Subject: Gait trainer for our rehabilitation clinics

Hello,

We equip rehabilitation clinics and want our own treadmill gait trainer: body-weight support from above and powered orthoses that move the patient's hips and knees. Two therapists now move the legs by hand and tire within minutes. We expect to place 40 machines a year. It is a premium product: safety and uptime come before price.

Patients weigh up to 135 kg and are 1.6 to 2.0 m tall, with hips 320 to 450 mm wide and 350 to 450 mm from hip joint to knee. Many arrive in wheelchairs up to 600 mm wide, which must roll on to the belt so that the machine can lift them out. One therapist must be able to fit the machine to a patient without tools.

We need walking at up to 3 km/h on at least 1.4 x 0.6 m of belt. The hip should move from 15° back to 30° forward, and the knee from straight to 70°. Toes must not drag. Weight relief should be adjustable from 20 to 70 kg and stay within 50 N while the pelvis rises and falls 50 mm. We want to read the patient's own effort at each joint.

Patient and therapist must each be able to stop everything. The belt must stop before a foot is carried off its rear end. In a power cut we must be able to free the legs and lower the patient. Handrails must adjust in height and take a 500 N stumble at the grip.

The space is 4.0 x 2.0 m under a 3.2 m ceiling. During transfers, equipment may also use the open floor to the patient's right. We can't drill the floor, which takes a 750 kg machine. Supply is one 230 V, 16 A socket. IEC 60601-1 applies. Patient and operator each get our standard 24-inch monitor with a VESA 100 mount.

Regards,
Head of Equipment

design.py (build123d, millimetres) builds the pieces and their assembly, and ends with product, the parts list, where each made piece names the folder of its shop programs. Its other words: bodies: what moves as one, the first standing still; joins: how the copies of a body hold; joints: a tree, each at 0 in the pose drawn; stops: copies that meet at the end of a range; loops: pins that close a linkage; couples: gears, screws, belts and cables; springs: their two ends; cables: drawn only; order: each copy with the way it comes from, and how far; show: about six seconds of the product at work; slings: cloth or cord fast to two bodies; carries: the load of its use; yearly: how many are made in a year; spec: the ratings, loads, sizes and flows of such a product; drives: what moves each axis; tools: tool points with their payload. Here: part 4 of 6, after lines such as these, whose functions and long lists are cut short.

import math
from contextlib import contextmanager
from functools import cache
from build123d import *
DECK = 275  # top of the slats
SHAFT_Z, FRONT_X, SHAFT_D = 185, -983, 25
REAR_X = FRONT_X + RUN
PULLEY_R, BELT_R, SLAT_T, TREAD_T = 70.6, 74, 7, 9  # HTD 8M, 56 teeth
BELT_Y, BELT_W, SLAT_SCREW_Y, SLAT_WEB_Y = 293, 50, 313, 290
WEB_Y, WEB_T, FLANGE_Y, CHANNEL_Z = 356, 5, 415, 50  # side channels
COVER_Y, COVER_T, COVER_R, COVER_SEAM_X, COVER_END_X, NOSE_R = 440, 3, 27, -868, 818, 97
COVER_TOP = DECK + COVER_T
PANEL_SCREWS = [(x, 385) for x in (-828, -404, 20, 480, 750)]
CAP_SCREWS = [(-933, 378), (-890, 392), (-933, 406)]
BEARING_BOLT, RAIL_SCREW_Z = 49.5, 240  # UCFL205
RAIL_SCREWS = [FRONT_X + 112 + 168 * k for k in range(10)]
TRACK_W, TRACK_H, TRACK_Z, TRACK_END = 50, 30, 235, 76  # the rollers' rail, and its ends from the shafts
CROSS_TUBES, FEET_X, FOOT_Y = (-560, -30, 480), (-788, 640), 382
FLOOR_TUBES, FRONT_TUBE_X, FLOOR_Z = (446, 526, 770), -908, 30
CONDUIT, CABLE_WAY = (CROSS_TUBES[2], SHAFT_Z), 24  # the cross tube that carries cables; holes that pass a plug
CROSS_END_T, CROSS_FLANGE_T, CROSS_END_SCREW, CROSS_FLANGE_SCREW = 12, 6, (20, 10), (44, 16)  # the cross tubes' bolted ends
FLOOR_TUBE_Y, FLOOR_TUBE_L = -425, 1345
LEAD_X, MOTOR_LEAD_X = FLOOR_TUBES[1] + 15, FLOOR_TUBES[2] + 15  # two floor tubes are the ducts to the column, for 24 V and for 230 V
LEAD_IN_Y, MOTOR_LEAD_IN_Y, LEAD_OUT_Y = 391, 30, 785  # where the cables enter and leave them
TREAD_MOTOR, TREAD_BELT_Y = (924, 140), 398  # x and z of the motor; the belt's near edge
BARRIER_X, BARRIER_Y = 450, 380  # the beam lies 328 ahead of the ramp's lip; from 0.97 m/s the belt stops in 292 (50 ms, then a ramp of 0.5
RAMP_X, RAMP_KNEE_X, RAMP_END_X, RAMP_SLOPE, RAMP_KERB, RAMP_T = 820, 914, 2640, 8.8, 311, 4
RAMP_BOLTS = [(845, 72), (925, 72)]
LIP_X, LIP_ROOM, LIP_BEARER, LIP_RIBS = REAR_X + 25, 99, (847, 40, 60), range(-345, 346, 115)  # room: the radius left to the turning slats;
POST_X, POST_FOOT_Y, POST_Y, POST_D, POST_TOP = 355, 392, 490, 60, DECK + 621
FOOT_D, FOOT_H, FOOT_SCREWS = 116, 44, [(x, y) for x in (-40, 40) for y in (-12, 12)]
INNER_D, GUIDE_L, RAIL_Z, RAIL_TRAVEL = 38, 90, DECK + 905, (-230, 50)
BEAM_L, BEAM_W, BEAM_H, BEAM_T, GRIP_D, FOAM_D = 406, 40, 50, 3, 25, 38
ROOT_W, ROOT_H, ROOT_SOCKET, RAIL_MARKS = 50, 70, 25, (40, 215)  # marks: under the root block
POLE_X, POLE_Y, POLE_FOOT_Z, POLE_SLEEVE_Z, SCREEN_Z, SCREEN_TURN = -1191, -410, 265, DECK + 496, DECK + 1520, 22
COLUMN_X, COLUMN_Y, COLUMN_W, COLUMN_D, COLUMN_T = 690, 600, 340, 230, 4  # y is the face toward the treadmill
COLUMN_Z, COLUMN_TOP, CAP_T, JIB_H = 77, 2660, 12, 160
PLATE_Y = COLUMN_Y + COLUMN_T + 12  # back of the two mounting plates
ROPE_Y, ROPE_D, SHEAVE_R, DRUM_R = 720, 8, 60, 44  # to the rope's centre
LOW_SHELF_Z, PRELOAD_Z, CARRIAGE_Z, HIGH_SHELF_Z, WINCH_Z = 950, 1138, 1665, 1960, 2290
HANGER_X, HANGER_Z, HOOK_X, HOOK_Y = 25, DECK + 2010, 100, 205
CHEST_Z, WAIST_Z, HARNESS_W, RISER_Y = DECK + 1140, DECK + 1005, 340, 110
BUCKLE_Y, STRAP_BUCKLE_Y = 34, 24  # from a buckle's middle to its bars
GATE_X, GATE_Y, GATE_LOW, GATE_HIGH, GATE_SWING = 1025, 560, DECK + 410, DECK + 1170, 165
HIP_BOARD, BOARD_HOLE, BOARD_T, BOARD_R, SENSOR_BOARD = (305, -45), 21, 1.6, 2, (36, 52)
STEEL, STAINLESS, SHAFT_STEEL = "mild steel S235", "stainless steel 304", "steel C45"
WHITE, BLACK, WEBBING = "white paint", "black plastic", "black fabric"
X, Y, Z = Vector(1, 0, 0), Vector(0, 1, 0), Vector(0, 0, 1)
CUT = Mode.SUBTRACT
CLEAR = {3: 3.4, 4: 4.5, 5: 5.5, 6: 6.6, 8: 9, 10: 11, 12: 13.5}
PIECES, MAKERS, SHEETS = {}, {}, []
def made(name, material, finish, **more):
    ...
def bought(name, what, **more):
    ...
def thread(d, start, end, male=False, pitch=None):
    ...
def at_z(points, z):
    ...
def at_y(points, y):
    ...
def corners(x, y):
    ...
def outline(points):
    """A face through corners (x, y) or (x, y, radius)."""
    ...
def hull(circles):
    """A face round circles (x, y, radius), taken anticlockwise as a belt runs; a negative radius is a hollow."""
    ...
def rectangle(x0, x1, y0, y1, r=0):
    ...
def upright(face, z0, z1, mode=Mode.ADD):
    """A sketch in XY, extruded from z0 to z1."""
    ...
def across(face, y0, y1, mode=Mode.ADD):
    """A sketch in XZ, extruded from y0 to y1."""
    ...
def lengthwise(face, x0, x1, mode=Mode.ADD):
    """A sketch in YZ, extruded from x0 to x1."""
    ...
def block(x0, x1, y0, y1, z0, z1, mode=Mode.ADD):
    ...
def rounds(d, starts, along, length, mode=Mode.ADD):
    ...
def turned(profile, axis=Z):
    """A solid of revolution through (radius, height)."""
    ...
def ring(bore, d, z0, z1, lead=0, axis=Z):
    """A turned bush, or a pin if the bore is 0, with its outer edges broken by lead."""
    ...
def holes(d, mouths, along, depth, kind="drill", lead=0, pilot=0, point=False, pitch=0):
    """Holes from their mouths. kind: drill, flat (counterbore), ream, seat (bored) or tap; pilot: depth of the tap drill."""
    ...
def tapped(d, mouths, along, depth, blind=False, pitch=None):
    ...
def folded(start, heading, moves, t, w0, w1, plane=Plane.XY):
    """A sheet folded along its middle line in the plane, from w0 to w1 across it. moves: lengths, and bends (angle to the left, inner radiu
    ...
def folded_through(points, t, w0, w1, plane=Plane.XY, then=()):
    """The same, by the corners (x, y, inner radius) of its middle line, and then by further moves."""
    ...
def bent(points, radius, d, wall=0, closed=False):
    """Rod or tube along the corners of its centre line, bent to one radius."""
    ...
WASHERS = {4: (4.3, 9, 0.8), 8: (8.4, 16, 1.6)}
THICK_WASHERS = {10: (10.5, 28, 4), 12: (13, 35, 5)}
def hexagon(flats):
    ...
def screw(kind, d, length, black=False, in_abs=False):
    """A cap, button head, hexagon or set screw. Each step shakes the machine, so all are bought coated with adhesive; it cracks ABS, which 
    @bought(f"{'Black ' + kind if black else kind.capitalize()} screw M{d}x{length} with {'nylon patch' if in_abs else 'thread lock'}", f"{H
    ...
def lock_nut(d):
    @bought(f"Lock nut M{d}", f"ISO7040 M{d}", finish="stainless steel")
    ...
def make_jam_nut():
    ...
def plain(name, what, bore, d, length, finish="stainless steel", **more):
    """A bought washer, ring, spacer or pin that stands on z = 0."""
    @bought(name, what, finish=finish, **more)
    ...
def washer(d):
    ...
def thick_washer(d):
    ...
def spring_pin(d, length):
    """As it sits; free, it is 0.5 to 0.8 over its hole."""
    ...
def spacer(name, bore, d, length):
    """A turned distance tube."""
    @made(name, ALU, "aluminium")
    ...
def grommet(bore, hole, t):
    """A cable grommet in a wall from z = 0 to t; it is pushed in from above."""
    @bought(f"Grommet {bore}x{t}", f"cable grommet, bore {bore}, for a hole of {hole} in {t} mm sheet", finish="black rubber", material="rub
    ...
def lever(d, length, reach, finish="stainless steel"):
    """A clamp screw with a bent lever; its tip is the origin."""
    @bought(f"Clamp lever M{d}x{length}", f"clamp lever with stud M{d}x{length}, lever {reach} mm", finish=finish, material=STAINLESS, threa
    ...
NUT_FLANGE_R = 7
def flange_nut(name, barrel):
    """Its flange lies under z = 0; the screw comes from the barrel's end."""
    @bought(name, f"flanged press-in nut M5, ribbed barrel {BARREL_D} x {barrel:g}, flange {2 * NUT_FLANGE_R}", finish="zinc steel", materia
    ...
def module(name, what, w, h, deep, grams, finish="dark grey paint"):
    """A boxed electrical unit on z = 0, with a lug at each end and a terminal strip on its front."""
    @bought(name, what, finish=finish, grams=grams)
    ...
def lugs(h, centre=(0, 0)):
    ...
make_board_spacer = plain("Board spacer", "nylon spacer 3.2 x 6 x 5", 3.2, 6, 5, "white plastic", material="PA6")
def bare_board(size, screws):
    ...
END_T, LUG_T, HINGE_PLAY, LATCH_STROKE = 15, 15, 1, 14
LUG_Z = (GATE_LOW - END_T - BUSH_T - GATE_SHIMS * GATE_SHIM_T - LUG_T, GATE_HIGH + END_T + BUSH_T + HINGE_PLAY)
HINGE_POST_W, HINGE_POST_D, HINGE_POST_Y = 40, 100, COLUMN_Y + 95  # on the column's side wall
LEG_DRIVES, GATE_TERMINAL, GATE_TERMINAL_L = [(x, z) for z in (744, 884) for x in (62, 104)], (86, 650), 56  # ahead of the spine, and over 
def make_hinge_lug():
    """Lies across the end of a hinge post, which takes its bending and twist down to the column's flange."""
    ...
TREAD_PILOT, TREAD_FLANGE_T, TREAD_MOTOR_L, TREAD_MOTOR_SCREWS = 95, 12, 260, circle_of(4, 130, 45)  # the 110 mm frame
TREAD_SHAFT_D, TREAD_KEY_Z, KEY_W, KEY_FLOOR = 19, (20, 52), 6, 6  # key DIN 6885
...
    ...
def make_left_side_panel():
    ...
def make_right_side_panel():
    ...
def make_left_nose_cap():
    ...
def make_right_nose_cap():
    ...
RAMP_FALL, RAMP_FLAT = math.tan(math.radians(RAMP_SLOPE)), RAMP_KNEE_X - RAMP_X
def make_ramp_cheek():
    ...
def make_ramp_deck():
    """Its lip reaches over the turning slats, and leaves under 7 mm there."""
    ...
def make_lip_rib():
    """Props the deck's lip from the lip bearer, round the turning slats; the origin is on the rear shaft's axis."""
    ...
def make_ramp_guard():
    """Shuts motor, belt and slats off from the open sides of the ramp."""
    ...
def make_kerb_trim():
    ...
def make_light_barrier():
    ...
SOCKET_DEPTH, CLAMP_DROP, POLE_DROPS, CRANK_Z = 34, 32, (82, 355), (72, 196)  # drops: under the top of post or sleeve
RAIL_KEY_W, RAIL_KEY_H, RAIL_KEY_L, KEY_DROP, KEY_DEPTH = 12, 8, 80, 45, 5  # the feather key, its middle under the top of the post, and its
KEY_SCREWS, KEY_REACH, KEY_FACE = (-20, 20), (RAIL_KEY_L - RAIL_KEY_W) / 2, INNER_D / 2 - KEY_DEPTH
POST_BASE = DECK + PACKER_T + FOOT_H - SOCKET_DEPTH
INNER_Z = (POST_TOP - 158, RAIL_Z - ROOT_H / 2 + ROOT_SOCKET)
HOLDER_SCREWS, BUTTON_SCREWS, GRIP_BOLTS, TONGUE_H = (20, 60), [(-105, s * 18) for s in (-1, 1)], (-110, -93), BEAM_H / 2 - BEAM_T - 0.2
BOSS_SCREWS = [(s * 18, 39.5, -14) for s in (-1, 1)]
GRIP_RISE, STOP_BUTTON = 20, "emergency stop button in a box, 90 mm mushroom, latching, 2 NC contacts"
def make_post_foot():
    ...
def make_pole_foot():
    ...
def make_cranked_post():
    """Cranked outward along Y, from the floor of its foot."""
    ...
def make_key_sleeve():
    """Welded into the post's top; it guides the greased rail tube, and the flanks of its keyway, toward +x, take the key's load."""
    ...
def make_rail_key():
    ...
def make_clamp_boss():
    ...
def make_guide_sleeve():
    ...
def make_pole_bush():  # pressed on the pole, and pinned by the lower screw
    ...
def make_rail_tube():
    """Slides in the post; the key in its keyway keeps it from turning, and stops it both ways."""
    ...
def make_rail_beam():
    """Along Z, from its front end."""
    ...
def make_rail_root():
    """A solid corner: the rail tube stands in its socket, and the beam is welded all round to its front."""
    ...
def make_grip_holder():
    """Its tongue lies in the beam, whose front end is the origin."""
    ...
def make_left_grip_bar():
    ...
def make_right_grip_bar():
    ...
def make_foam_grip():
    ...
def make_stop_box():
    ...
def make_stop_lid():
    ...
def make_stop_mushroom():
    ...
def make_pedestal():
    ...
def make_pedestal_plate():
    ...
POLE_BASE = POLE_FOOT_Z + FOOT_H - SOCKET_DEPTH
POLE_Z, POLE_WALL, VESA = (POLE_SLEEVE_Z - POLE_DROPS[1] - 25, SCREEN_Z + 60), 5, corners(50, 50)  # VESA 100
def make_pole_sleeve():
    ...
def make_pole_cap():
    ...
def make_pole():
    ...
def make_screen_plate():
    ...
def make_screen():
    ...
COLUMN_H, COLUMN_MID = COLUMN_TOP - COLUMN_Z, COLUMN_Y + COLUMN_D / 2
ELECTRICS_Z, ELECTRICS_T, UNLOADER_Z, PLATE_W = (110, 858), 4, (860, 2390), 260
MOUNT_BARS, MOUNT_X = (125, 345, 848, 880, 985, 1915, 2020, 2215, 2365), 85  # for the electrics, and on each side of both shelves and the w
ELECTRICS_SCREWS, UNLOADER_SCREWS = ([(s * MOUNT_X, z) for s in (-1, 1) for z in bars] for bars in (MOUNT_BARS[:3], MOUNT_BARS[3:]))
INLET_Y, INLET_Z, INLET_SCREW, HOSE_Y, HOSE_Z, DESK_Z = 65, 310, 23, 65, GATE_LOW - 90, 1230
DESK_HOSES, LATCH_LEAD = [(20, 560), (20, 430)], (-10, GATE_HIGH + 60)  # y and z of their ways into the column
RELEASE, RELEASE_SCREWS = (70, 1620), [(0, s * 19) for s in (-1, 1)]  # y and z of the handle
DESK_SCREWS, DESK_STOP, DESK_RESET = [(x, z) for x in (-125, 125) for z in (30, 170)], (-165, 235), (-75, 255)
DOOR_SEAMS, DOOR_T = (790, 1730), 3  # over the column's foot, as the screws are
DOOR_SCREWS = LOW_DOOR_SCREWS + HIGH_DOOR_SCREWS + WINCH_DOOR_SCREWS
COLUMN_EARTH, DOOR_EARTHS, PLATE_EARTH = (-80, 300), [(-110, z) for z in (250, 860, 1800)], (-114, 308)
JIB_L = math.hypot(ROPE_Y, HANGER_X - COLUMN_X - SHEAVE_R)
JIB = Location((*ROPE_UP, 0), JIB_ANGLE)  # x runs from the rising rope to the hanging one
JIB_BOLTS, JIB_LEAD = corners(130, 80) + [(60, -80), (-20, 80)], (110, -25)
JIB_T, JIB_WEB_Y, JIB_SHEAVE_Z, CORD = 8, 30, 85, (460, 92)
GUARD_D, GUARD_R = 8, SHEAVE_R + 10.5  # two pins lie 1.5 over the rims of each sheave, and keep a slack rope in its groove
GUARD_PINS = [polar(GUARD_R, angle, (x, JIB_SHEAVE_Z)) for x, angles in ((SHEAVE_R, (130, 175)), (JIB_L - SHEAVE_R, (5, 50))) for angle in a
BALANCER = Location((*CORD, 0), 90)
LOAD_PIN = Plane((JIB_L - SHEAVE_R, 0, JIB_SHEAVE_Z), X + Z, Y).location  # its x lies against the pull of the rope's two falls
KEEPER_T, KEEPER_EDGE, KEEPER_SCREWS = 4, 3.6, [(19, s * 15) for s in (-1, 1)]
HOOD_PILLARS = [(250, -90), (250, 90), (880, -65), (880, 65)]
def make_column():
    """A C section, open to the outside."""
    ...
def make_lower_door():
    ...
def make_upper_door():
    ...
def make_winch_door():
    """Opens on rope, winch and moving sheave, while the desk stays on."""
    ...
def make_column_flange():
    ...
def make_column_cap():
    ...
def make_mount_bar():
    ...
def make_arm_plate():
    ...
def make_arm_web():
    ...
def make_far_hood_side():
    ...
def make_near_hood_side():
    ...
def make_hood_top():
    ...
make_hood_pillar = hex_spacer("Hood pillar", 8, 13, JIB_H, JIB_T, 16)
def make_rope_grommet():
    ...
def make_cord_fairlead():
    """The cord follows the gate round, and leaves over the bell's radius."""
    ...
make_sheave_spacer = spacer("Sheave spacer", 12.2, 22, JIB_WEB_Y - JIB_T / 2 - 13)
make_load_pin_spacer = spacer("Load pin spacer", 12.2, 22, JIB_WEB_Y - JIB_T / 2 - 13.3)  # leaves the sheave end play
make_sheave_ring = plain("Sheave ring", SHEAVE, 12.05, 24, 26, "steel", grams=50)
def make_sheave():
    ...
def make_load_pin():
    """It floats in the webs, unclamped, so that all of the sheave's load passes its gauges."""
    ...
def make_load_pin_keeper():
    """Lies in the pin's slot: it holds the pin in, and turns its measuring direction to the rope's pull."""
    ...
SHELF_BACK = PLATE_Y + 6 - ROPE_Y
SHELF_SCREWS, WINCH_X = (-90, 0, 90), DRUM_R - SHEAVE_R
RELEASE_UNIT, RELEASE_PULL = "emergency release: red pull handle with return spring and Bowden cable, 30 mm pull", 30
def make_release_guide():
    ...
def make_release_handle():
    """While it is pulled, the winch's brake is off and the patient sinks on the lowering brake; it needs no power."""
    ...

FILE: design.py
# ================================================================ electrics
UNITS = [  # name, rating, width, height, depth, grams, and the place on the plate
    ("Treadmill drive", "brushless motor drive 230 V 1500 W, 10 A, EtherCAT, with quick stop, brake resistor, brake output, safe torque off, and a 24 V input for its logic", 70, 150, 140, 1500, (93, 453)),
    ("Drive supply", "power supply 48 V 1600 W, 33 A, 83 A peak for 5 s", 44, 300, 130, 2600, (-106, 528)),
    ("Control supply", "power supply 24 V 240 W", 60, 125, 115, 1000, (-45, 441)),
    ("Controller", "real-time controller 24 V with EtherCAT, HDMI, 8 analogue and 8 digital inputs", 90, 130, 70, 900, (83, 625)),
    ("Brake chopper", "brake chopper 48 V with 100 W resistor", 36, 70, 60, 300, (108, 772)),
    ("Terminal block", "terminal rail, 12 ways, with a breaker for each branch and a 230 V contactor 16 A with mirror contact", 60, 120, 70, 650, (22, 438)),
    ("Safety relay", "safety relay 24 V, PL e: two channels, monitored manual reset, feedback loop, one instant and two contacts delayed by 0.5 s", 23, 100, 120, 240, (18, 585)),
    ("Fuse block", "fuse block 48 V: 3 x 15 A for the hoist drives and 40 A for the gate", 60, 50, 55, 180, (-16, 740)),
    ("Barrier relay", "safety relay 24 V for a light barrier, PL e: two channels, monitored manual reset, feedback loop, one instant and two contacts delayed by 0.5 s", 23, 100, 120, 240, (66, 772)),
]
TRANSFORMER, TRANSFORMER_D, TRANSFORMER_H = (0, 235), 230, 130
HOIST_DRIVES, STOP_BOARD = [(x, 772) for x in (-108, -66, 32)], (-40, 603)
STOP_BOARD_SIZE, STOP_BOARD_HOLES = (72, 146), corners(31, 68)
STOP_PLUGS = {"left button": (-28, 52), "right button": (-28, 32), "desk buttons": (-28, 8), "receiver": (-28, -20), "emitter": (-28, -39), "status": (-28, -53),
              "supply": (28, 56), "relay inputs": (28, 32), "relay outputs": (28, 2), "contactor": (28, -22), "hoist off": (28, -42), "treadmill off": (8, -53), "legs off": (-9, -53),
              "barrier inputs": (-10, 32), "barrier outputs": (10, 27)}
make_servo_drive = module("Servo drive", "servo drive 48 V, 10 A, 20 A peak, EtherCAT, with brake output, safe torque off, and a 24 V input for its logic and a fused sensor outlet", 30, 110, 72, 260)
make_gate_terminal = module("Gate terminal", "terminal block for 48 V, 24 V and torque off, with 4 fuses 20 A", 36, GATE_TERMINAL_L, 72, 160)
make_earth_lug = plain("Earth lug", "ring terminal M6 for the earth wire", 6.4, 12, 1, "brass", material="brass C260")
make_earth_washer = plain("Earth washer", "serrated lock washer DIN 6798 A 6.4", 6.4, 11, 0.7)
make_balancer = module("Cord balancer", "spring balancer 60 N with 2.5 m of 4 mm cord, which leaves through its foot", 56, 90, 96, 900, BLACK)


@bought("Isolating transformer", "medical isolating transformer 230 V 3600 VA, potted toroid with inrush limiter and thermal cut-out", finish="dark grey paint", grams=27000)
def make_isolating_transformer():
    with BuildPart() as p:
        ring(0, TRANSFORMER_D, 0, TRANSFORMER_H - 8, 8)
        block(-45, 45, 60, 80, TRANSFORMER_H - 8, TRANSFORMER_H)
        holes(CLEAR[12], [(0, 0, 0)], Z, TRANSFORMER_H)
        holes(60, [(0, 0, TRANSFORMER_H - 8)], -Z, TRANSFORMER_H - 48)
    return p.part


@made("Electrics plate", STEEL, "zinc steel")
def make_electrics_plate():
    with BuildPart() as p:
        upright(rectangle(-PLATE_W / 2, PLATE_W / 2, *ELECTRICS_Z, 8), 0, ELECTRICS_T)
        holes(CLEAR[8], at_z(ELECTRICS_SCREWS, 0), Z, ELECTRICS_T)
        holes(CLEAR[6], at_z([PLATE_EARTH], 0), Z, ELECTRICS_T)
        holes(CLEAR[12], at_z([TRANSFORMER], 0), Z, ELECTRICS_T)
        tapped(4, at_z([q for u in UNITS for q in lugs(u[3], u[6])] + [q for c in HOIST_DRIVES for q in lugs(110, c)], 0), Z, ELECTRICS_T)
        tapped(3, [(STOP_BOARD[0] + x, STOP_BOARD[1] + y, 0) for x, y in STOP_BOARD_HOLES], Z, ELECTRICS_T)
    return p.part


@made("Stop board", "FR4", "green plastic")
def make_stop_board():
    """Puts the stop buttons in series in both channels of the safety relay and the light barrier in those of the barrier relay, and hands their outputs on."""
    with BuildPart() as p:
        bare_board(STOP_BOARD_SIZE, STOP_BOARD_HOLES)
    return p.part

@bought("Mains inlet", "IEC 60320 C20 inlet 250 V 16 A with two-pole switch and circuit breaker 16 A", finish=BLACK, grams=90)
def make_mains_inlet():
    with BuildPart() as p:
        upright(rectangle(-28, 28, -38, 38, 5), 0, 3)
        upright(rectangle(-17.5, 17.5, -33.5, 33.5, 3), -30, 0)
        block(-14.5, 14.5, -29, -7, -18, 3, CUT)
        block(-12, 12, 6, 27, 3, 7)
        holes(CLEAR[3], [(s * INLET_SCREW, 0, 3) for s in (-1, 1)], -Z, 3)
    return p.part


RESET_BUTTON = "push button 22 mm, blue, 2 NO contacts, with ring nut"


@bought("Reset button", RESET_BUTTON, finish="#2455c3 plastic", grams=25, threads=[thread(22, (0, 0, 0), (0, 0, -14), True, 1)])
def make_reset_button():
    with BuildPart() as p:
        turned([(0, -38), (9, -38), (9, -14), (11, -14), (11, 0), (14.5, 0), (14.5, 8), (11.5, 9), (11.5, 11), (0, 11)])
    return p.part


@bought("Reset nut", RESET_BUTTON, finish=BLACK, grams=3, threads=[thread(22, (0, 0, 0), (0, 0, 6), pitch=1)])
def make_reset_nut():
    with BuildPart() as p:
        upright(hexagon(27), 0, 6)
        holes(22, [(0, 0, 0)], Z, 6)
    return p.part


make_desk_spacer = spacer("Desk spacer", 6.5, 16, 35)


@made("Operator desk", STEEL, WHITE)
def make_operator_desk():
    """A shelf for the operator's stop and reset buttons, with a back that carries his screen and lets a driver through to the door's screws."""
    with BuildPart() as p:
        folded_through([(300, 0), (39.5, 0, 4), (39.5, 420)], 3, -230, 230, Plane.YZ)
        holes(CLEAR[6], [(x, 38, z) for x, z in DESK_SCREWS], Y, 3)
        holes(CLEAR[4], [(x, 38, 360 + z) for x, z in VESA], Y, 3)
        holes(28, [(-190, 120, 1.5)], -Z, 3)
        holes(12, [(s * (COLUMN_W / 2 - 20), 38, z) for s in (-1, 1) for _, z in DESK_SCREWS[:2]], Y, 3)
        holes(CLEAR[4], [(DESK_STOP[0], DESK_STOP[1] + y, 1.5) for _, y in BUTTON_SCREWS], -Z, 3)
        holes(14, at_z([DESK_STOP], 1.5), -Z, 3)
        holes(22.5, at_z([DESK_RESET], 1.5), -Z, 3)
    return p.part


# ================================================================ hanger and harness
HOOK_D, HOOK_R, HOOK_DROP, HOOK_TOP, HOOK_FOOT = 8, 10, 72, 8, 25.2  # wire and bend; from the top bend down, and the half widths
HOOK_Z, HOOK_HOLE = -12, 14
HOOK_EYE_Z, BAND_X = HOOK_Z - 2.15, HOOK_X + 5


@made("Hanger bar", STEEL, WHITE)
def make_hanger_bar():
    w = HOOK_Y - 3
    with BuildPart() as p:
        lengthwise(outline([(-w, -14), (-60, -25, 100), (60, -25, 100), (w, -14), (w, 14), (45, 25, 30), (0, 68, 22), (-45, 25, 30), (-w, 14)]), -6, 6)
        for s in (-1, 1):
            holes(16, [(s * 6, 0, 34)], -s * X, 6, lead=2)
    return p.part


@made("Hanger end", STEEL, WHITE)
def make_hanger_end():
    with BuildPart() as p:
        across(hull([(-HOOK_X, HOOK_Z, 15), (HOOK_X, HOOK_Z, 15), (0, 0, 22)]), -3, 3)
        holes(HOOK_HOLE, [(s * HOOK_X, 3, HOOK_Z) for s in (-1, 1)], -Y, 6)
    return p.part


SNAP_HOOK = "snap hook 8 x 80, stainless 316, with a keylock gate that carries load and a thimble for 25 mm webbing; working load 2.3 kN, breaking load 12 kN"
HOOK_SIDE = Vector(0, HOOK_FOOT - HOOK_TOP, -HOOK_DROP).normalized()
HOOK_NOSE, HOOK_HINGE = (Y * HOOK_TOP + HOOK_SIDE * along for along in (9, 54))
make_hook_thimble = plain("Hook thimble", SNAP_HOOK, HOOK_D, 10, 25, BLACK, material="acetal (POM)")


@bought("Snap hook", SNAP_HOOK, finish="stainless steel", material="stainless steel 316")
def make_snap_hook():
    with BuildPart() as p:
        bent([HOOK_NOSE, (0, HOOK_TOP, 0), (0, -HOOK_TOP, 0), (0, -HOOK_FOOT, -HOOK_DROP), (0, HOOK_FOOT, -HOOK_DROP), HOOK_HINGE], HOOK_R, HOOK_D)
    return p.part


@bought("Snap hook gate", SNAP_HOOK, finish="stainless steel", material="stainless steel 316")
def make_snap_hook_gate():
    with BuildPart() as p:
        rounds(HOOK_D, [HOOK_NOSE], HOOK_SIDE, (HOOK_HINGE - HOOK_NOSE).length)
    return p.part


RISER_TOP = HANGER_Z + HOOK_EYE_Z - HOOK_DROP


def riser(side):
    """Sewn shut round its snap hook, whose lower bar is the origin; it leans in to the chest and runs through an adjuster on each belt, so that its length is set to the patient."""
    low, chest, lean = WAIST_Z - 130 - RISER_TOP, CHEST_Z + 50 - RISER_TOP, -side * (HOOK_Y - RISER_Y)
    with BuildPart() as p:
        folded((6, low), 90, [-low, (190, 5), 52], 2, -120, 120, Plane.XZ)
        lengthwise(outline([(lean - 16, low), (lean + 16, low), (lean + 16, chest), (12.5, -60), (12.5, 10), (-12.5, 10), (-12.5, -60), (lean - 16, chest)]), -10, 10, Mode.INTERSECT)
    return p.part


@made("Left riser", "fabric", WEBBING)
def make_left_riser():
    return riser(-1)


@made("Right riser", "fabric", WEBBING)
def make_right_riser():
    return riser(1)


@bought("Riser adjuster", "sew-on adjuster for 32 mm webbing with a sliding clamp bar, glass-filled nylon, 2.5 kN", finish=BLACK, material="PA6-GF30")
def make_riser_adjuster():
    with BuildPart() as p:
        upright(rectangle(-21, 21, -14, 14, 4), 0, 5)
        block(-16.2, 16.2, -14, 14, 0, 1.8, CUT)
        for s in (-1, 1):
            block(-16.2, 16.2, s * 3, s * 9, 0, 5, CUT)
    return p.part


@made("Harness belt", "fabric", WEBBING)
def make_harness_belt():
    """One narrow end is sewn round the buckle; the other runs through its adjuster, with 200 mm to let out."""
    x, y, corner = BAND_X - 1.5, HARNESS_W / 2 - 1.5, (90, 40)
    front = y - 41.5 - BUCKLE_Y
    with BuildPart() as p:
        folded((-x - 9, -BUCKLE_Y - 30), 90, [30, (-180, 3), front, corner, 2 * x - 83, corner, 2 * y - 83, corner, 2 * x - 83, corner, front, (-180, 3), front, (-90, 49), 30], 3, -45, 45)
        for s in (-1, 1):
            lengthwise(outline([(-92, s * 46), (-72, s * 25), (72, s * 25), (92, s * 46)]), -2 * x, -x / 2, CUT)
            upright(outline([(-x - 4, 60), (-x - 4, y + 4, 45.5), (0, y + 4), (0, y + 20), (-x - 20, y + 20), (-x - 20, 60)]), s * 25, s * 46, CUT)
    return p.part


def buckle(name, what, webbing, reach, **more):
    @bought(name, what, **more)
    def make_buckle():
        w = webbing / 2
        with BuildPart() as p:
            upright(rectangle(-w - 6, w + 6, -reach - 4, reach + 4, 4), -5, 5)
            for s in (-1, 1):
                block(-w - 1, w + 1, s * (reach - 8), s * (reach + 5), -5, 5, CUT)
                rounds(6, [(-w - 3, s * reach, 0)], X, webbing + 6)
                rounds(22, [(s * (w + 8), 0, -5)], Z, 10, CUT)
            block(-w - 3, w + 3, 11 - reach, reach - 11, -3, 3, CUT)
        return p.part
    return make_buckle


make_buckle = buckle("Buckle", "side release buckle 50 mm with a ladder lock", 50, BUCKLE_Y, finish=BLACK, material="acetal (POM)")
make_strap_buckle = buckle("Strap buckle", "quick-release safety buckle 38 mm, adjustable by a sliding clamp bar, glass-filled nylon, 2.5 kN", 38, STRAP_BUCKLE_Y, finish=BLACK, material="PA6-GF30")
GROIN_R, GROIN_DROP, PAD_T, GROIN_BUCKLE_Z = BAND_X - 5, 115, 12, -83  # the buckle lies under the waist belt's back


@made("Groin strap", "fabric", WEBBING)
def make_groin_strap():
    """Sewn inside the waist belt's front; it passes under the patient and through its buckle, which bears a quarter of him: 340 N."""
    with BuildPart() as p:
        folded((-GROIN_R - 1, 25), -90, [GROIN_DROP + 25, (180, GROIN_R), GROIN_DROP + GROIN_BUCKLE_Z - STRAP_BUCKLE_Y, (-180, 3), 100], 2, -19, 19, Plane.XZ)
    return p.part


@made("Groin tab", "fabric", WEBBING)
def make_groin_tab():
    """Holds a groin strap's buckle; both ends are sewn to the waist belt."""
    with BuildPart() as p:
        folded((GROIN_R + 1, 25), -90, [25 - GROIN_BUCKLE_Z - STRAP_BUCKLE_Y, (184, 3), 42], 2, -19, 19, Plane.XZ)
    return p.part


@made("Groin pad", "foam", "#d9bd94 fabric")
def make_groin_pad():
    with BuildPart() as p:
        folded((-GROIN_R - 2 - PAD_T / 2, -58), -90, [GROIN_DROP - 58, (130, GROIN_R + 2)], PAD_T, -24, 24, Plane.XZ)
    return p.part


# ================================================================ where each copy goes, in the order of assembly
PLACES, BODIES, ORDER = {}, {"frame": []}, [[]]
JOINS, JOINTS, LOOPS, COUPLES, STOPS, DRIVES, SPRINGS, SLINGS, CABLES = [], [], [], [], [], [], [], [], []


def numbers(v):
    return [round(c, 4) for c in v]


class Link:
    """A body, and the frame in which its pieces are placed."""

    def __init__(self, body, place=Location()):
        self.body, self.place = body, place

    def on(self, place, body=None):
        return Link(body or self.body, self.place * place)

    def point(self, p):
        return numbers((self.place * Pos(*p)).position)

    def way(self, v):
        return numbers((self.place * Pos(*v)).position - self.place.position)

    def add(self, make, at=(0, 0, 0), z=Z, x=None):
        """Places one copy, and gives its name."""
        PIECES[make.name] = make.entry
        PLACES.setdefault(make.name, []).append(self.place * Plane(at, x or (X if abs(Vector(z).X) < 0.9 else Y), z).location)
        BODIES.setdefault(self.body, []).append(name := f"{make.name}-{len(PLACES[make.name])}")
        return name

    def step(self, names, way=Z, travel=60, **more):
        route = {"path": [self.way(v) for v in way]} if isinstance(way, list) else {"from": self.way(way), "travel": travel}
        ORDER[-1].append({"put": list(names), **(more or route)})
        return list(names)

    def put(self, make, at=(0, 0, 0), z=Z, x=None, way=None, travel=60, **more):
        """Places one copy as a step of its own; it comes along its own Z unless a way is given."""
        return self.step([self.add(make, at, z, x)], way or z, travel, **more)[0]

    def each(self, make, spots, z=Z, x=None, way=None, travel=40):
        return self.step([self.add(make, p, z, x) for p in spots], way or z, travel)

    def screws(self, kind, d, length, spots, out=Z, black=False, in_abs=False):
        return self.each(screw(kind, d, length, black, in_abs), spots, out, travel=length + 2)

    @contextmanager
    def group(self, name, way=Z, travel=200):
        """What is built aside, and then put on as one."""
        ORDER.append([])
        yield
        steps = ORDER.pop()
        ORDER[-1].append({"group": name, "steps": steps})
        self.step(["@" + name], way, travel)

    def joint(self, name, kind, moves, at, axis, span=None, **more):
        JOINTS.append({"name": name, "type": kind, "on": self.body, "moves": moves.body, "at": self.point(at), "axis": self.way(axis), **({"range": numbers(span)} if span else {}), **more})
        return JOINTS[-1]

    def loop(self, other, at):
        LOOPS.append({"between": [self.body, other.body], "at": self.point(at), "axis": self.way(Y)})

    def via(self, *points):
        """Points of a cable on this body."""
        return [(self.body, Vector(self.point(p))) for p in points]


def join(how, a, *others):
    JOINS.extend([a, b, how] for b in others)


def stops(joint, *pairs):
    STOPS.extend({"joint": joint["name"], "at": at, "between": list(pair)} for at, pair in zip(joint["range"], pairs) if pair)


def cable(d, finish, points, bend=None):
    """Straight runs between the points; each corner is rounded as far as its two runs allow."""
    runs = [b - a for (_, a), (_, b) in zip(points, points[1:])]
    through = [(*points[0], runs[0])]
    for k, (body, p) in enumerate(points[1:-1]):
        come, go = runs[k], runs[k + 1]
        back = min((bend or 4 * d) * math.tan(math.radians(come.get_angle(go) / 2)), come.length * (0.5 if k else 0.9), go.length * (0.5 if k + 2 < len(runs) else 0.9))
        for spot, way in ((p - come.normalized() * back, come), (p + go.normalized() * back, go)):
            if (spot - through[-1][1]).length > 1:
                through.append((body, spot, way))
    through.append((*points[-1], runs[-1]))
    CABLES.append({"d": d, "finish": finish, "through": [[body, numbers(p), numbers(way.normalized())] for body, p, way in through]})


def aimed(tail, tip):
    """A frame at tail whose Z points away from tip; both lie in XZ."""
    return Location((tail[0], 0, tail[1]), (0, math.degrees(math.atan2(tail[0] - tip[0], tail[1] - tip[1])), 0))


def fit_plunger(link, name, parts, at, out, travel, **more):
    """An index plunger; its pin is a body that slides."""
    pin = Link(name, link.place)
    rest = Vector(at) + out * -min(travel)
    names = link.step([link.add(parts[0], at, out), pin.add(parts[1], rest, out)], out, 30)
    link.joint(name, "slide", pin, at, out, travel, holds_by=names, **more)
    return names[1]


def fit_bolt(link, d, length, head, out, grip):
    """A cap screw and its lock nut."""
    bolt = link.screws("cap", d, length, [head], out)
    link.put(lock_nut(d), Vector(head) - out * grip, -out, travel=25)
    return bolt[0]


def fit_board(link, make, centre, out, x, spots):
    board = link.on(Plane(centre, x, out).location)
    board.each(make_board_spacer, at_z(spots, 0), travel=15)
    board.put(make, (0, 0, 5), travel=20)
    board.screws("cap", 3, 12, at_z(spots, 5 + BOARD_T))
    return board


def fit_earth(link, at, out, t):
    """An earth stud through a wall of t; at is on the wire's side. The coat is masked there, and a serrated washer bites the bare metal."""
    link.screws("button", 6, 16, [Vector(at) - out * t], -out)
    for make, height in ((make_earth_washer, 0), (make_earth_lug, 0.7), (lock_nut(6), 1.7)):
        link.put(make, Vector(at) + out * height, out, travel=20)


def fit_stop_button(link, length, under):
    """Two screws come up into its box from under what it stands on."""
    link.step([link.add(make_stop_box), link.add(make_stop_lid, (0, 0, 26)), link.add(make_stop_mushroom, (0, 0, 68))])
    link.screws("cap", 4, length, [(0, y, under) for _, y in BUTTON_SCREWS], -Z)


def fit_module(link, make, h, centre, z):
    link.put(make, (*centre, z), travel=200)
    link.screws("cap", 4, 6, at_z(lugs(h, centre), z + 2))


# ---------------------------------------------------------------- treadmill
FRAME = Link("frame")
COLUMN = FRAME.on(Pos(COLUMN_X, COLUMN_MID, 0))
SCREEN = FRAME.on(Location((POLE_X, POLE_Y, SCREEN_Z), SCREEN_TURN) * Plane((INNER_D / 2, 0, 0), Y, X).location)


def fit_cross_tube(link, name, lined):
    """From the left, through the web's window and both belts. lined: the channel that takes a cable sleeve, if cables pass."""
    outer = WEB_Y + WEB_T
    with link.group(name, -Y, 2 * outer + 10):
        tube = link.put(make_cross_tube, (0, -outer, 0), Y, -X)
        flange = link.put(make_cross_tube_flange, (0, -outer, 0), -Y)
        join("weld", tube, flange, link.put(make_cross_tube_end, (0, WEB_Y - CROSS_END_T, 0), Y))
    link.screws("cap", 6, 12, at_y(CROSS_FLANGE_SCREWS, -outer - CROSS_FLANGE_T), -Y)
    link.screws("cap", 6, 16, at_y(CROSS_END_SCREWS, outer), Y)
    if lined:
        for wall, y, out in ((flange, -outer - CROSS_FLANGE_T, -Y), (lined, outer, Y)):
            join("press", wall, link.put(make_cable_sleeve, (0, y, 0), -out, way=out, travel=30))


def build_treadmill():
    with FRAME.group("base"):
        left = FRAME.put(make_left_channel)
        floor = [FRAME.put(make, (x, FLOOR_TUBE_Y, FLOOR_Z), Y, -X, -Z) for make, x in zip((make_floor_tube, make_floor_tube, make_motor_floor_tube), FLOOR_TUBES)]
        front = FRAME.put(make_front_tube, (FRONT_TUBE_X, POLE_Y - 40, FLOOR_Z), Y, -X, -Z)
        right = FRAME.put(make_right_channel)
        for channel, side in ((left, -1), (right, 1)):
            ribs = FRAME.each(make_post_rib, [(x, side * (WEB_Y + WEB_T), CHANNEL_Z + WEB_T) for x in POST_RIBS], side * X, side * Y, side * Y, 80)
            doubler = FRAME.put(make_post_doubler, (POST_X, side * POST_FOOT_Y, DECK - WEB_T - PAD_PLATE_T), way=side * Y, travel=80)
            pads = FRAME.each(make_tapped_pad, [(x, side * FOOT_Y, CHANNEL_Z - PAD_PLATE_T) for x in FEET_X], Z, side * X, -Z)
            lug = FRAME.put(make_tapped_pad, (FRONT_X + 55, side * (WEB_Y + WEB_T + 20), SHAFT_Z), X, side * Z, side * Y, 80)
            standoffs = FRAME.each(make_ramp_standoff, at_y(RAMP_BOLTS, side * (WEB_Y + WEB_T)), side * Y)
            join("weld", channel, *floor, front, *ribs, doubler, *pads, lug, *standoffs)
            join("weld", doubler, *ribs)
        join("weld", COLUMN.put(make_column_sole, (0, 0, CHANNEL_Z)), *floor)
        outrigger = FRAME.put(make_pole_outrigger, (POLE_X - 25, POLE_Y, FLOOR_Z), X, Y, -X)
        join("weld", outrigger, front)
        sole = FRAME.put(make_pedestal_plate, (POLE_X, POLE_Y, CHANNEL_Z))
        join("weld", sole, outrigger, pedestal := FRAME.put(make_pedestal, (POLE_X, POLE_Y, CHANNEL_Z + 6)))
        join("weld", pedestal, FRAME.put(make_pedestal_plate, (POLE_X, POLE_Y, POLE_FOOT_Z - 6)))
        feet = [(x, s * FOOT_Y, CHANNEL_Z - PAD_PLATE_T) for x in FEET_X for s in (-1, 1)] + [(COLUMN_X + x, COLUMN_MID + y, CHANNEL_Z) for x, y in SOLE_FEET]
        holders = ["Tapped pad-1", "Tapped pad-4", "Tapped pad-2", "Tapped pad-5", "Column sole-1", "Column sole-1"]
        for k, ((x, y, z), holder) in enumerate(zip(feet, holders)):
            with FRAME.group(f"foot {k + 1}", -Z, 60):
                foot = FRAME.put(make_levelling_foot, (x, y, 0))
                nut = FRAME.put(make_jam_nut, (x, y, z), -Z, way=Z)
            join("glue", foot, nut, holder)  # thread lock, put on once the machine stands level
    join("snap", pedestal, FRAME.put(grommet(8, CABLE_WAY, 4), (POLE_X + 56, POLE_Y + 20, CHANNEL_Z + 28), X, travel=20))
    join("press", right, FRAME.put(make_cable_sleeve, (LEAD_X, LEAD_IN_Y, CHANNEL_Z + WEB_T), -Z, way=Z, travel=30))
    FRAME.put(make_cable_gland, (FLOOR_TUBES[2] + 40, MOTOR_LEAD_IN_Y, FLOOR_Z), X, Y, travel=20)
    fit_earth(FRAME, at_y([FRAME_EARTH], WEB_Y + WEB_T)[0], Y, WEB_T)
    pulleys, shafts = {}, {}
    for name, x, way in (("idler shaft", FRONT_X, [-X * 75, Z * 200]), ("treadmill", REAR_X, [X * 82, Z * 200])):
        shaft, fixed = Link(name, Pos(x, 0, SHAFT_Z)), FRAME.on(Pos(x, 0, SHAFT_Z))
        for side in (-1, 1):
            fixed.each(make_coach_bolt, [(0, side * WEB_Y, s * BEARING_BOLT) for s in (-1, 1)], -side * Y)
        with shaft.group(name + " with pulleys", way):
            shaft.put(make_pulley_shaft, z=Y, x=X)
            for side in (-1, 1):
                pulleys[name] = shaft.put(make_slat_pulley, (0, side * PULLEY_Y, 0), side * Y, X, travel=150)
                shaft.screws("set", 8, 12, [(SHAFT_D / 2 + 9, side * (PULLEY_Y - 10), 0)], X)
        shafts[name] = shaft, fixed
    # The shafts still lie loose in their open slots: each is drawn out and passed through the two slack loops. Nothing else crosses the loops yet
    belts = {side: FRAME.put(slat_belt(name, side), (FRONT_X, side * BELT_Y, SHAFT_Z), in_place="threaded") for name, side in (("Left slat belt", -1), ("Right slat belt", 1))}
    seats = [FRAME.on(Location((x, 0, z), (0, angle, 0))) for x, z, angle in slat_seats()]
    spots = [(0, s * SLAT_SCREW_Y) for s in belts]
    for seat, (_, _, angle) in zip(seats, slat_seats()):
        hollow = PULLEY_R - math.sqrt(PULLEY_R ** 2 - NUT_FLANGE_R ** 2) if angle % 180 else 0  # in a turn the flange bears on its rim
        for belt, nut in zip(belts.values(), seat.each(flange_nut("Belt nut", BELT_T), at_z(spots, -BELT_T - hollow), way=-Z, travel=12)):
            join("press", belt, nut)
    for side in (-1, 1):
        with FRAME.group(f"roller rail {side + 1}", [-side * Y * 70, Z * 120]):
            FRAME.put(make_roller_rail, (FRONT_X if side > 0 else REAR_X, side * (WEB_Y - TRACK_W / 2), TRACK_Z), side * X, side * Y, Z)
            FRAME.each(make_track_roller, [(x, side * (WEB_Y - TRACK_W), ROLLER_Z) for x in ROLLER_X], -side * Y, travel=20)
        FRAME.screws("cap", 8, 20, [(x, side * (WEB_Y + WEB_T), RAIL_SCREW_Z) for x in RAIL_SCREWS], side * Y)
    for k, x in enumerate(CROSS_TUBES):
        fit_cross_tube(FRAME.on(Pos(x, 0, SHAFT_Z)), f"cross tube {k + 1}", right if x == CONDUIT[0] else None)
    for name, (shaft, fixed) in shafts.items():
        for side in (-1, 1):
            seat = (0, side * (WEB_Y + WEB_T), 0)
            fixed.step([fixed.add(make_flange_bearing_housing, seat, side * Y), shaft.add(make_flange_bearing_ring, seat, side * Y)], side * Y, 80)
            shaft.screws("set", 5, 5, [(SHAFT_D / 2 + 5, side * (WEB_Y + WEB_T + 30.5), 0)], X)
            for make, height in ((thick_washer(10), BEARING_T), (lock_nut(10), BEARING_T + THICK_WASHERS[10][2])):
                fixed.each(make, [(0, side * (WEB_Y + WEB_T + height), s * BEARING_BOLT) for s in (-1, 1)], side * Y)
        fixed.joint(name, "hinge", shaft, (0, 0, 0), Y)
    for side in (-1, 1):
        FRAME.put(screw("hexagon", 12, 50), (FRONT_X + 81, side * (WEB_Y + WEB_T + 20), SHAFT_Z), X, way=[X * 45, side * Y * 80])
    for k, seat in enumerate(seats):
        with seat.group(f"slat {k + 1}", Z, 30):
            join("glue", seat.put(make_slat_bar, z=-Y, x=X), seat.put(make_slat_tread, (0, 0, SLAT_T), -Y, X, Z, 20))
        seat.each(screw("cap", 5, 12, True), at_z(spots, SLAT_T), travel=24)
    for side in (-1, 1):
        FRAME.each(make_return_roller, [(x, side * WEB_Y, RETURN_Z) for x in RETURN_X], -side * Y, travel=20)
        FRAME.each(lock_nut(8), [(x, side * (WEB_Y + WEB_T), RETURN_Z) for x in RETURN_X], side * Y)
    big = shaft.put(make_drive_pulley, (0, TREAD_BELT_Y, 0), Y, X)
    shaft.each(screw("set", 8, 12), [(SHAFT_D / 2 + 9, SHAFT_DIMPLES[2], 0)], X, travel=150)
    mount = FRAME.on(Plane((TREAD_MOTOR[0], WEB_Y, TREAD_MOTOR[1]), Z, Y).location)
    rotor = Link("treadmill rotor", mount.place)
    motor = mount.step([mount.add(make_treadmill_stator), rotor.add(make_treadmill_rotor)], [-Z * 80, X * 200])
    mount.each(washer(8), at_z(TREAD_MOTOR_SCREWS, WEB_T))
    mount.screws("cap", 8, 30, at_z(TREAD_MOTOR_SCREWS, WEB_T + WASHERS[8][2]))
    for x, y in TREAD_MOTOR_SCREWS:
        mount.put(lock_nut(8), (x, y, -TREAD_FLANGE_T), -Z, way=[-Z * (TREAD_MOTOR_L + 10), X * 300])
    rotor.put(make_motor_key, way=X, travel=20)
    small = rotor.put(make_motor_pulley, (0, 0, TREAD_BELT_Y - WEB_Y))
    rotor.screws("set", 4, 6, [(KEY_FLOOR + KEY_W + 6, 0, TREAD_BELT_Y - WEB_Y - 8)], X)
    drive_belt = FRAME.put(make_treadmill_drive_belt, (REAR_X, TREAD_BELT_Y, SHAFT_Z), Y, X, in_place="wound")
    mount.joint("treadmill rotor", "hinge", rotor, (0, 0, 0), Z)
    COUPLES.append({"follows": "treadmill rotor", "drive": "treadmill", "between": [small, big], "belt": drive_belt})
    COUPLES.append({"follows": "idler shaft", "drive": "treadmill", "between": [pulleys["idler shaft"], pulleys["treadmill"]], "belt": belts[1]})
    DRIVES.append({"joint": "treadmill", "by": motor, "rated": 18, "peak": 28, "speed": 780, "brake": True})  # the peak is what the drive's 10 A give


def post_foot(side):
    return FRAME.on(Location((POST_X, side * POST_FOOT_Y, 0), 90 - 90 * side))


def build_post(side):
    foot = post_foot(side)
    top = foot.on(Pos(0, POST_Y - POST_FOOT_Y, POST_TOP))
    foot.put(make_post_packer, (0, 0, DECK))
    join("press", f"Post doubler-{1 if side < 0 else 2}", foot.put(make_cable_sleeve, (0, 0, DECK - WEB_T - PAD_PLATE_T), way=[-Z * 30, Y * 70]))
    with foot.group(f"{'left' if side < 0 else 'right'} post", Z, 60):
        post = foot.put(make_cranked_post, (0, 0, POST_BASE))
        join("weld", post, foot.put(make_post_foot, (0, 0, DECK + PACKER_T), way=-Z), top.put(make_clamp_boss, (0, 0, -CLAMP_DROP), way=Y), top.put(make_key_sleeve, x=-Y, travel=140))
        for (x, y, z), out in zip(BOSS_SCREWS, (-X, X)):
            top.screws("button", 8, 8, [(x, y, z - CLAMP_DROP)], out)
    foot.step([foot.add(screw("cap", 8, 35), p, -Z) for p in at_z(FOOT_SCREWS, DECK - WEB_T - PAD_PLATE_T)], [-Z * 45, Y * 70])


def build_covers():
    """Side covers, pole and ramp."""
    for side, panel, cap in ((-1, make_left_side_panel, make_left_nose_cap), (1, make_right_side_panel, make_right_nose_cap)):
        barrier = FRAME.on(Location((BARRIER_X, side * BARRIER_Y, DECK), 90 - 90 * side))
        barrier.put(make_light_barrier)
        barrier.screws("cap", 3, 20, at_z(BARRIER_SCREWS, 15))
        FRAME.put(cap, (FRONT_X, 0, SHAFT_Z), way=side * Y, travel=100)
        FRAME.put(panel, way=[side * Y * 100, -Y * 100 if side < 0 else -X * 1600])
        FRAME.screws("button", 5, 8, [(x, side * y, COVER_TOP) for x, y in PANEL_SCREWS + CAP_SCREWS])
    with FRAME.group("pole socket"):
        socket = FRAME.put(make_pole_foot, (POLE_X, POLE_Y, POLE_FOOT_Z))
        join("weld", socket, FRAME.put(make_pole_sleeve, (POLE_X, POLE_Y, POLE_BASE), Z, -Y))
    for x, y in FOOT_SCREWS:
        FRAME.step([FRAME.add(screw("cap", 8, 16), (POLE_X + x, POLE_Y + y, POLE_FOOT_Z - 6), -Z)], [-Z * 77, -X * x, Y * 120])
    with FRAME.group("pole", Z, 400):
        pole = FRAME.put(make_pole, (POLE_X, POLE_Y, POLE_Z[0]), Z, -Y)
        join("weld", pole, SCREEN.put(make_screen_plate))
        join("press", pole, FRAME.put(make_pole_cap, (POLE_X, POLE_Y, POLE_Z[1])))
        FRAME.put(make_guide_sleeve, (POLE_X, POLE_Y, POLE_SLEEVE_Z), Z, -Y, -Z, 400)
        join("press", pole, FRAME.put(make_pole_bush, (POLE_X, POLE_Y, POLE_SLEEVE_Z - POLE_DROPS[1]), Z, -Y, -Z))
    FRAME.screws("button", 5, 16, [(POLE_X - POST_D / 2, POLE_Y, POLE_SLEEVE_Z - drop) for drop in POLE_DROPS], -X)
    SCREEN.put(make_screen, (0, 0, 3))
    SCREEN.screws("cap", 4, 10, at_z(VESA, 0), -Z)
    ramp = FRAME.on(Pos(RAMP_X, 0, 0))
    with ramp.group("ramp", X, 400):
        deck = ramp.put(make_ramp_deck)
        slope = ramp.on(Location((RAMP_FLAT, RAMP_T - COVER_Y, COVER_TOP - 0.03), (0, RAMP_SLOPE, 0)))
        bearers = slope.each(make_ramp_bearer, [(x, 0, -15) for x in (110, 410, 810, 1210)], Y, -X, -Z)
        x, w, h = LIP_BEARER
        bearers.append(FRAME.put(make_lip_bearer, (x + w / 2, RAMP_T - COVER_Y, COVER_TOP - h / 2), Y, -X, -Z))
        ribs = FRAME.each(make_lip_rib, [(REAR_X, y, SHAFT_Z) for y in LIP_RIBS], way=-Z, travel=80)
        join("weld", deck, *bearers, *ribs)
        join("weld", bearers[-1], *ribs)
        guard = ramp.put(make_ramp_guard, way=-Z)
        for side in (-1, 1):
            y = side * (COVER_Y - RAMP_T / 2)
            cheek = ramp.put(make_ramp_cheek, (0, y - RAMP_T / 2, 0), way=side * Y)
            join("weld", cheek, deck, guard, *bearers)
        for side, cheek in ((-1, "Ramp cheek-1"), (1, "Ramp cheek-2")):
            join("glue", cheek, ramp.put(make_kerb_trim, (0, side * (COVER_Y - RAMP_T / 2), 0)))
    for side in (-1, 1):
        FRAME.screws("button", 8, 16, at_y(RAMP_BOLTS, side * COVER_Y), side * Y)


HANDRAILS = {}

def build_handrail(side):
    hand = "left" if side < 0 else "right"
    top = post_foot(side).on(Pos(0, POST_Y - POST_FOOT_Y, POST_TOP))
    rail = Link(f"{hand} handrail", Pos(POST_X - ROOT_W / 2 - BEAM_L, side * POST_Y, RAIL_Z))
    with rail.group(f"{hand} handrail", Z, 220):
        beam = rail.put(make_rail_beam, z=X, x=Y)
        root = rail.put(make_rail_root, (BEAM_L + ROOT_W / 2, 0, 0), way=X)
        tube = Link(rail.body, top.place).put(make_rail_tube, (0, 0, INNER_Z[0] - POST_TOP), way=-Z)
        join("weld", root, beam, tube)
        key = top.put(make_rail_key, (0, -KEY_FACE, -KEY_DROP), Z, -Y, -Y, 20)
        rail.put(make_grip_holder, way=-X, travel=100)
        rail.screws("button", 8, 16, [(x, 0, -BEAM_H / 2) for x in HOLDER_SCREWS], -Z)
        grip = rail.on(Rot(GRIP_RISE if side < 0 else 180 - GRIP_RISE, 0, 0))
        with rail.group(f"{hand} grip", -X, 60):
            core = rail.put(make_left_grip_bar if side < 0 else make_right_grip_bar)
            join("glue", core, grip.put(make_foam_grip, along=core))
        rail.screws("button", 8, 45, [(x, 0, -TONGUE_H) for x in GRIP_BOLTS], -Z)
        fit_stop_button(rail.on(Pos(BUTTON_SCREWS[0][0], 0, 28)), 60, -28 - TONGUE_H)
    top.screws("button", 5, 16, [(0, -POST_D / 2, z - KEY_DROP) for z in KEY_SCREWS], -Y)
    clamp = top.put(lever(10, 32, 140, WHITE), (0, INNER_D / 2, -CLAMP_DROP), Y, -Z)
    stops(top.joint(f"{hand} handrail", "slide", rail, (0, 0, 0), Z, RAIL_TRAVEL, holds_by=[clamp, tube]), (key, tube), (key, tube))
    HANDRAILS[side] = rail


# ---------------------------------------------------------------- column, weight support and electrics
GATE_POST = FRAME.on(Pos(GATE_X, GATE_Y, 0))
UNLOADER = FRAME.on(Pos(COLUMN_X, ROPE_Y, 0))
ELECTRICS = FRAME.on(Plane((COLUMN_X, PLATE_Y, 0), -X, Y).location)
ARM = COLUMN.on(Pos(0, 0, COLUMN_TOP + CAP_T) * JIB)
CARRIAGE, DRUM = Link("relief carriage", UNLOADER.place * Pos(0, 0, CARRIAGE_Z)), Link("winch", UNLOADER.place * Plane((WINCH_X, SHELF_BACK, WINCH_Z), -X, Y).location)
CASE = Link("frame", DRUM.place)


def fit_sheave(link, name, at, way):
    wheel = Link(name, link.place)
    link.step([wheel.add(make_sheave, at, Y), link.add(make_sheave_ring, Vector(at) - Y * 13, Y)], way, 150)
    link.joint(name, "hinge", wheel, at, Y)


def build_column():
    with COLUMN.group("column", Z, 100):
        column = COLUMN.put(make_column, (0, 0, COLUMN_Z))
        join("weld", column, *FRAME.each(make_mount_bar, [(COLUMN_X, PLATE_Y - 6, z) for z in MOUNT_BARS], X, Y, Y, 260))
        below = flange = COLUMN.put(make_column_flange, (0, 0, COLUMN_Z - 12), way=-Z)
        join("weld", column, flange, COLUMN.put(make_column_cap, (0, 0, COLUMN_TOP)))
        for make, foot, head in ((make_lower_hinge_post, COLUMN_Z, LUG_Z[0]), (make_upper_hinge_post, LUG_Z[0] + LUG_T, LUG_Z[1])):
            post = FRAME.put(make, (COLUMN_X + (COLUMN_W + HINGE_POST_W) / 2, HINGE_POST_Y, foot), Z, -X, X)
            lug = GATE_POST.put(make_hinge_lug, (0, 0, head), way=X)
            join("weld", post, below, lug)
            join("weld", column, post, lug)
            below = lug
    join("press", flange, COLUMN.put(make_cable_sleeve, (*LEAD_WAYS[0], COLUMN_Z), -Z, way=Z, travel=30))
    COLUMN.put(make_cable_gland, (*LEAD_WAYS[1], COLUMN_Z), travel=20)
    wall = COLUMN_W / 2 - COLUMN_T
    join("snap", column, *COLUMN.each(grommet(17, 28, COLUMN_T), [(-wall, *spot) for spot in DESK_HOSES], -X))
    join("snap", column, COLUMN.put(grommet(25, 28, COLUMN_T), (wall, HOSE_Y, HOSE_Z), X), COLUMN.put(grommet(5, 15, COLUMN_T), (wall, *LATCH_LEAD), X))
    fit_earth(COLUMN.on(Pos(0, 0, COLUMN_Z)), (COLUMN_T - COLUMN_W / 2, *COLUMN_EARTH), X, COLUMN_T)
    for spot in at_z(COLUMN_BOLTS, COLUMN_Z):
        COLUMN.screws("cap", 12, 25, [spot])
    top = COLUMN.on(Pos(0, 0, COLUMN_TOP + CAP_T))
    with top.group("arm", Z, 60):
        plate = top.put(make_arm_plate)
        webs = ARM.each(make_arm_web, [(0, s * JIB_WEB_Y, JIB_T) for s in (-1, 1)])
        join("weld", plate, *webs)
        join("snap", plate, ARM.put(make_rope_grommet, (JIB_L, 0, 0), way=-Z, travel=40))
        join("press", plate, ARM.put(make_cord_fairlead, (*CORD, 0), way=-Z, travel=40))
        outer, z = JIB_WEB_Y + JIB_T / 2, JIB_T + JIB_SHEAVE_Z
        for name, x, make in (("head sheave", SHEAVE_R, make_sheave_spacer), ("nose sheave", JIB_L - SHEAVE_R, make_load_pin_spacer)):
            for s in (-1, 1):
                ARM.put(make, (x, s * (outer - JIB_T), z), -s * Y, way=Z, travel=100)
            fit_sheave(ARM, name, (x, 0, z), Z)
        fit_bolt(ARM, 12, 90, (SHEAVE_R, outer, z), Y, 2 * outer)
        pin = ARM.on(Pos(0, outer, JIB_T) * LOAD_PIN)
        pin.put(make_load_pin, travel=100)
        pin.put(make_load_pin_keeper, way=X)
        pin.screws("cap", 6, 12, at_z(KEEPER_SCREWS, KEEPER_T))
        guards = ARM.each(spring_pin(GUARD_D, 70), [(x, -35, JIB_T + z) for x, z in GUARD_PINS], Y, travel=80)
        for web in webs:
            join("press", web, *guards)
        fit_module(ARM.on(BALANCER), make_balancer, 90, (0, 0), JIB_T)
    top.screws("cap", 12, 20, at_z(JIB_BOLTS, JIB_T))
    ARM.each(make_hood_pillar, at_z(HOOD_PILLARS, JIB_T))
    with top.group("hood", Z, 200):
        lid = top.put(make_hood_top, (0, 0, JIB_T + JIB_H))
        join("weld", lid, *[top.put(half, (0, 0, JIB_T), way=-Z) for half in (make_far_hood_side, make_near_hood_side)])
    ARM.screws("button", 8, 12, at_z(HOOD_PILLARS, JIB_T + JIB_H + 2))
    with ELECTRICS.group("electrics", Z, 260):
        ELECTRICS.put(make_electrics_plate)
        ELECTRICS.put(make_isolating_transformer, (*TRANSFORMER, ELECTRICS_T), travel=200)
        ELECTRICS.screws("hexagon", 12, 65, at_z([TRANSFORMER], 0), -Z)
        for make, height in ((thick_washer(12), 40), (lock_nut(12), 40 + THICK_WASHERS[12][2])):
            ELECTRICS.put(make, (*TRANSFORMER, ELECTRICS_T + height), travel=120)
        for name, what, w, h, deep, grams, centre in UNITS:
            fit_module(ELECTRICS, module(name, what, w, h, deep, grams), h, centre, ELECTRICS_T)
        for centre in HOIST_DRIVES:
            fit_module(ELECTRICS, make_servo_drive, 110, centre, ELECTRICS_T)
        fit_board(ELECTRICS, make_stop_board, (*STOP_BOARD, ELECTRICS_T), Z, X, STOP_BOARD_HOLES)
        fit_earth(ELECTRICS, (*PLATE_EARTH, ELECTRICS_T), Z, ELECTRICS_T)
    ELECTRICS.screws("cap", 8, 12, at_z(ELECTRICS_SCREWS, ELECTRICS_T))
    with UNLOADER.group("unloader", Y, 260):
        build_unloader()
    UNLOADER.screws("cap", 8, 16, at_y(UNLOADER_SCREWS, SHELF_BACK), Y)
    release = COLUMN.on(Plane((COLUMN_W / 2, *RELEASE), Y, X).location)
    handle = Link("release handle", release.place)
    release.step([release.add(make_release_guide), handle.add(make_release_handle)], Z, 70)
    release.screws("button", 4, 8, at_z(RELEASE_SCREWS, 4))
    release.joint("emergency release", "slide", handle, (0, 0, 0), Z, (0, RELEASE_PULL), holds_by="hand")
    COLUMN.put(make_mains_inlet, (COLUMN_W / 2, INLET_Y, INLET_Z), X, Y)
    COLUMN.screws("cap", 3, 8, [(COLUMN_W / 2 + 3, INLET_Y + s * INLET_SCREW, INLET_Z) for s in (-1, 1)], X)
    door = COLUMN.on(Pos(0, COLUMN_D / 2, COLUMN_Z))
    for make, earth in ((make_lower_door, DOOR_EARTHS[0]), (make_winch_door, DOOR_EARTHS[2])):
        with door.group(make.name.lower(), Y, 60):
            door.put(make)
            fit_earth(door, at_y([earth], 0)[0], -Y, DOOR_T)
    with door.group("upper door", Y, 60):
        door.put(make_upper_door)
        fit_earth(door, at_y([DOOR_EARTHS[1]], 0)[0], -Y, DOOR_T)
        desk = door.on(Pos(0, 0, DESK_Z - COLUMN_Z))
        desk.each(make_desk_spacer, at_y(DESK_SCREWS, DOOR_T), Y)
        join("snap", desk.put(make_operator_desk, way=Y), desk.put(grommet(17, 28, 3), (-190, 120, -1.5)))
        desk.screws("button", 6, 50, at_y(DESK_SCREWS, 41), Y)
        desk.each(lock_nut(6), at_y(DESK_SCREWS, 0), -Y)
        fit_stop_button(desk.on(Pos(*DESK_STOP, 1.5)), 10, -3)
        desk.put(make_reset_button, (*DESK_RESET, 1.5))
        desk.put(make_reset_nut, (*DESK_RESET, -1.5), -Z)
        desk.put(make_screen, (0, 41, 360), Y, -X)
        desk.screws("cap", 4, 10, [(x, 38, 360 + z) for x, z in VESA], -Y)
    door.each(screw("button", 4, 8), at_y(DOOR_SCREWS, DOOR_T), Y, travel=60)
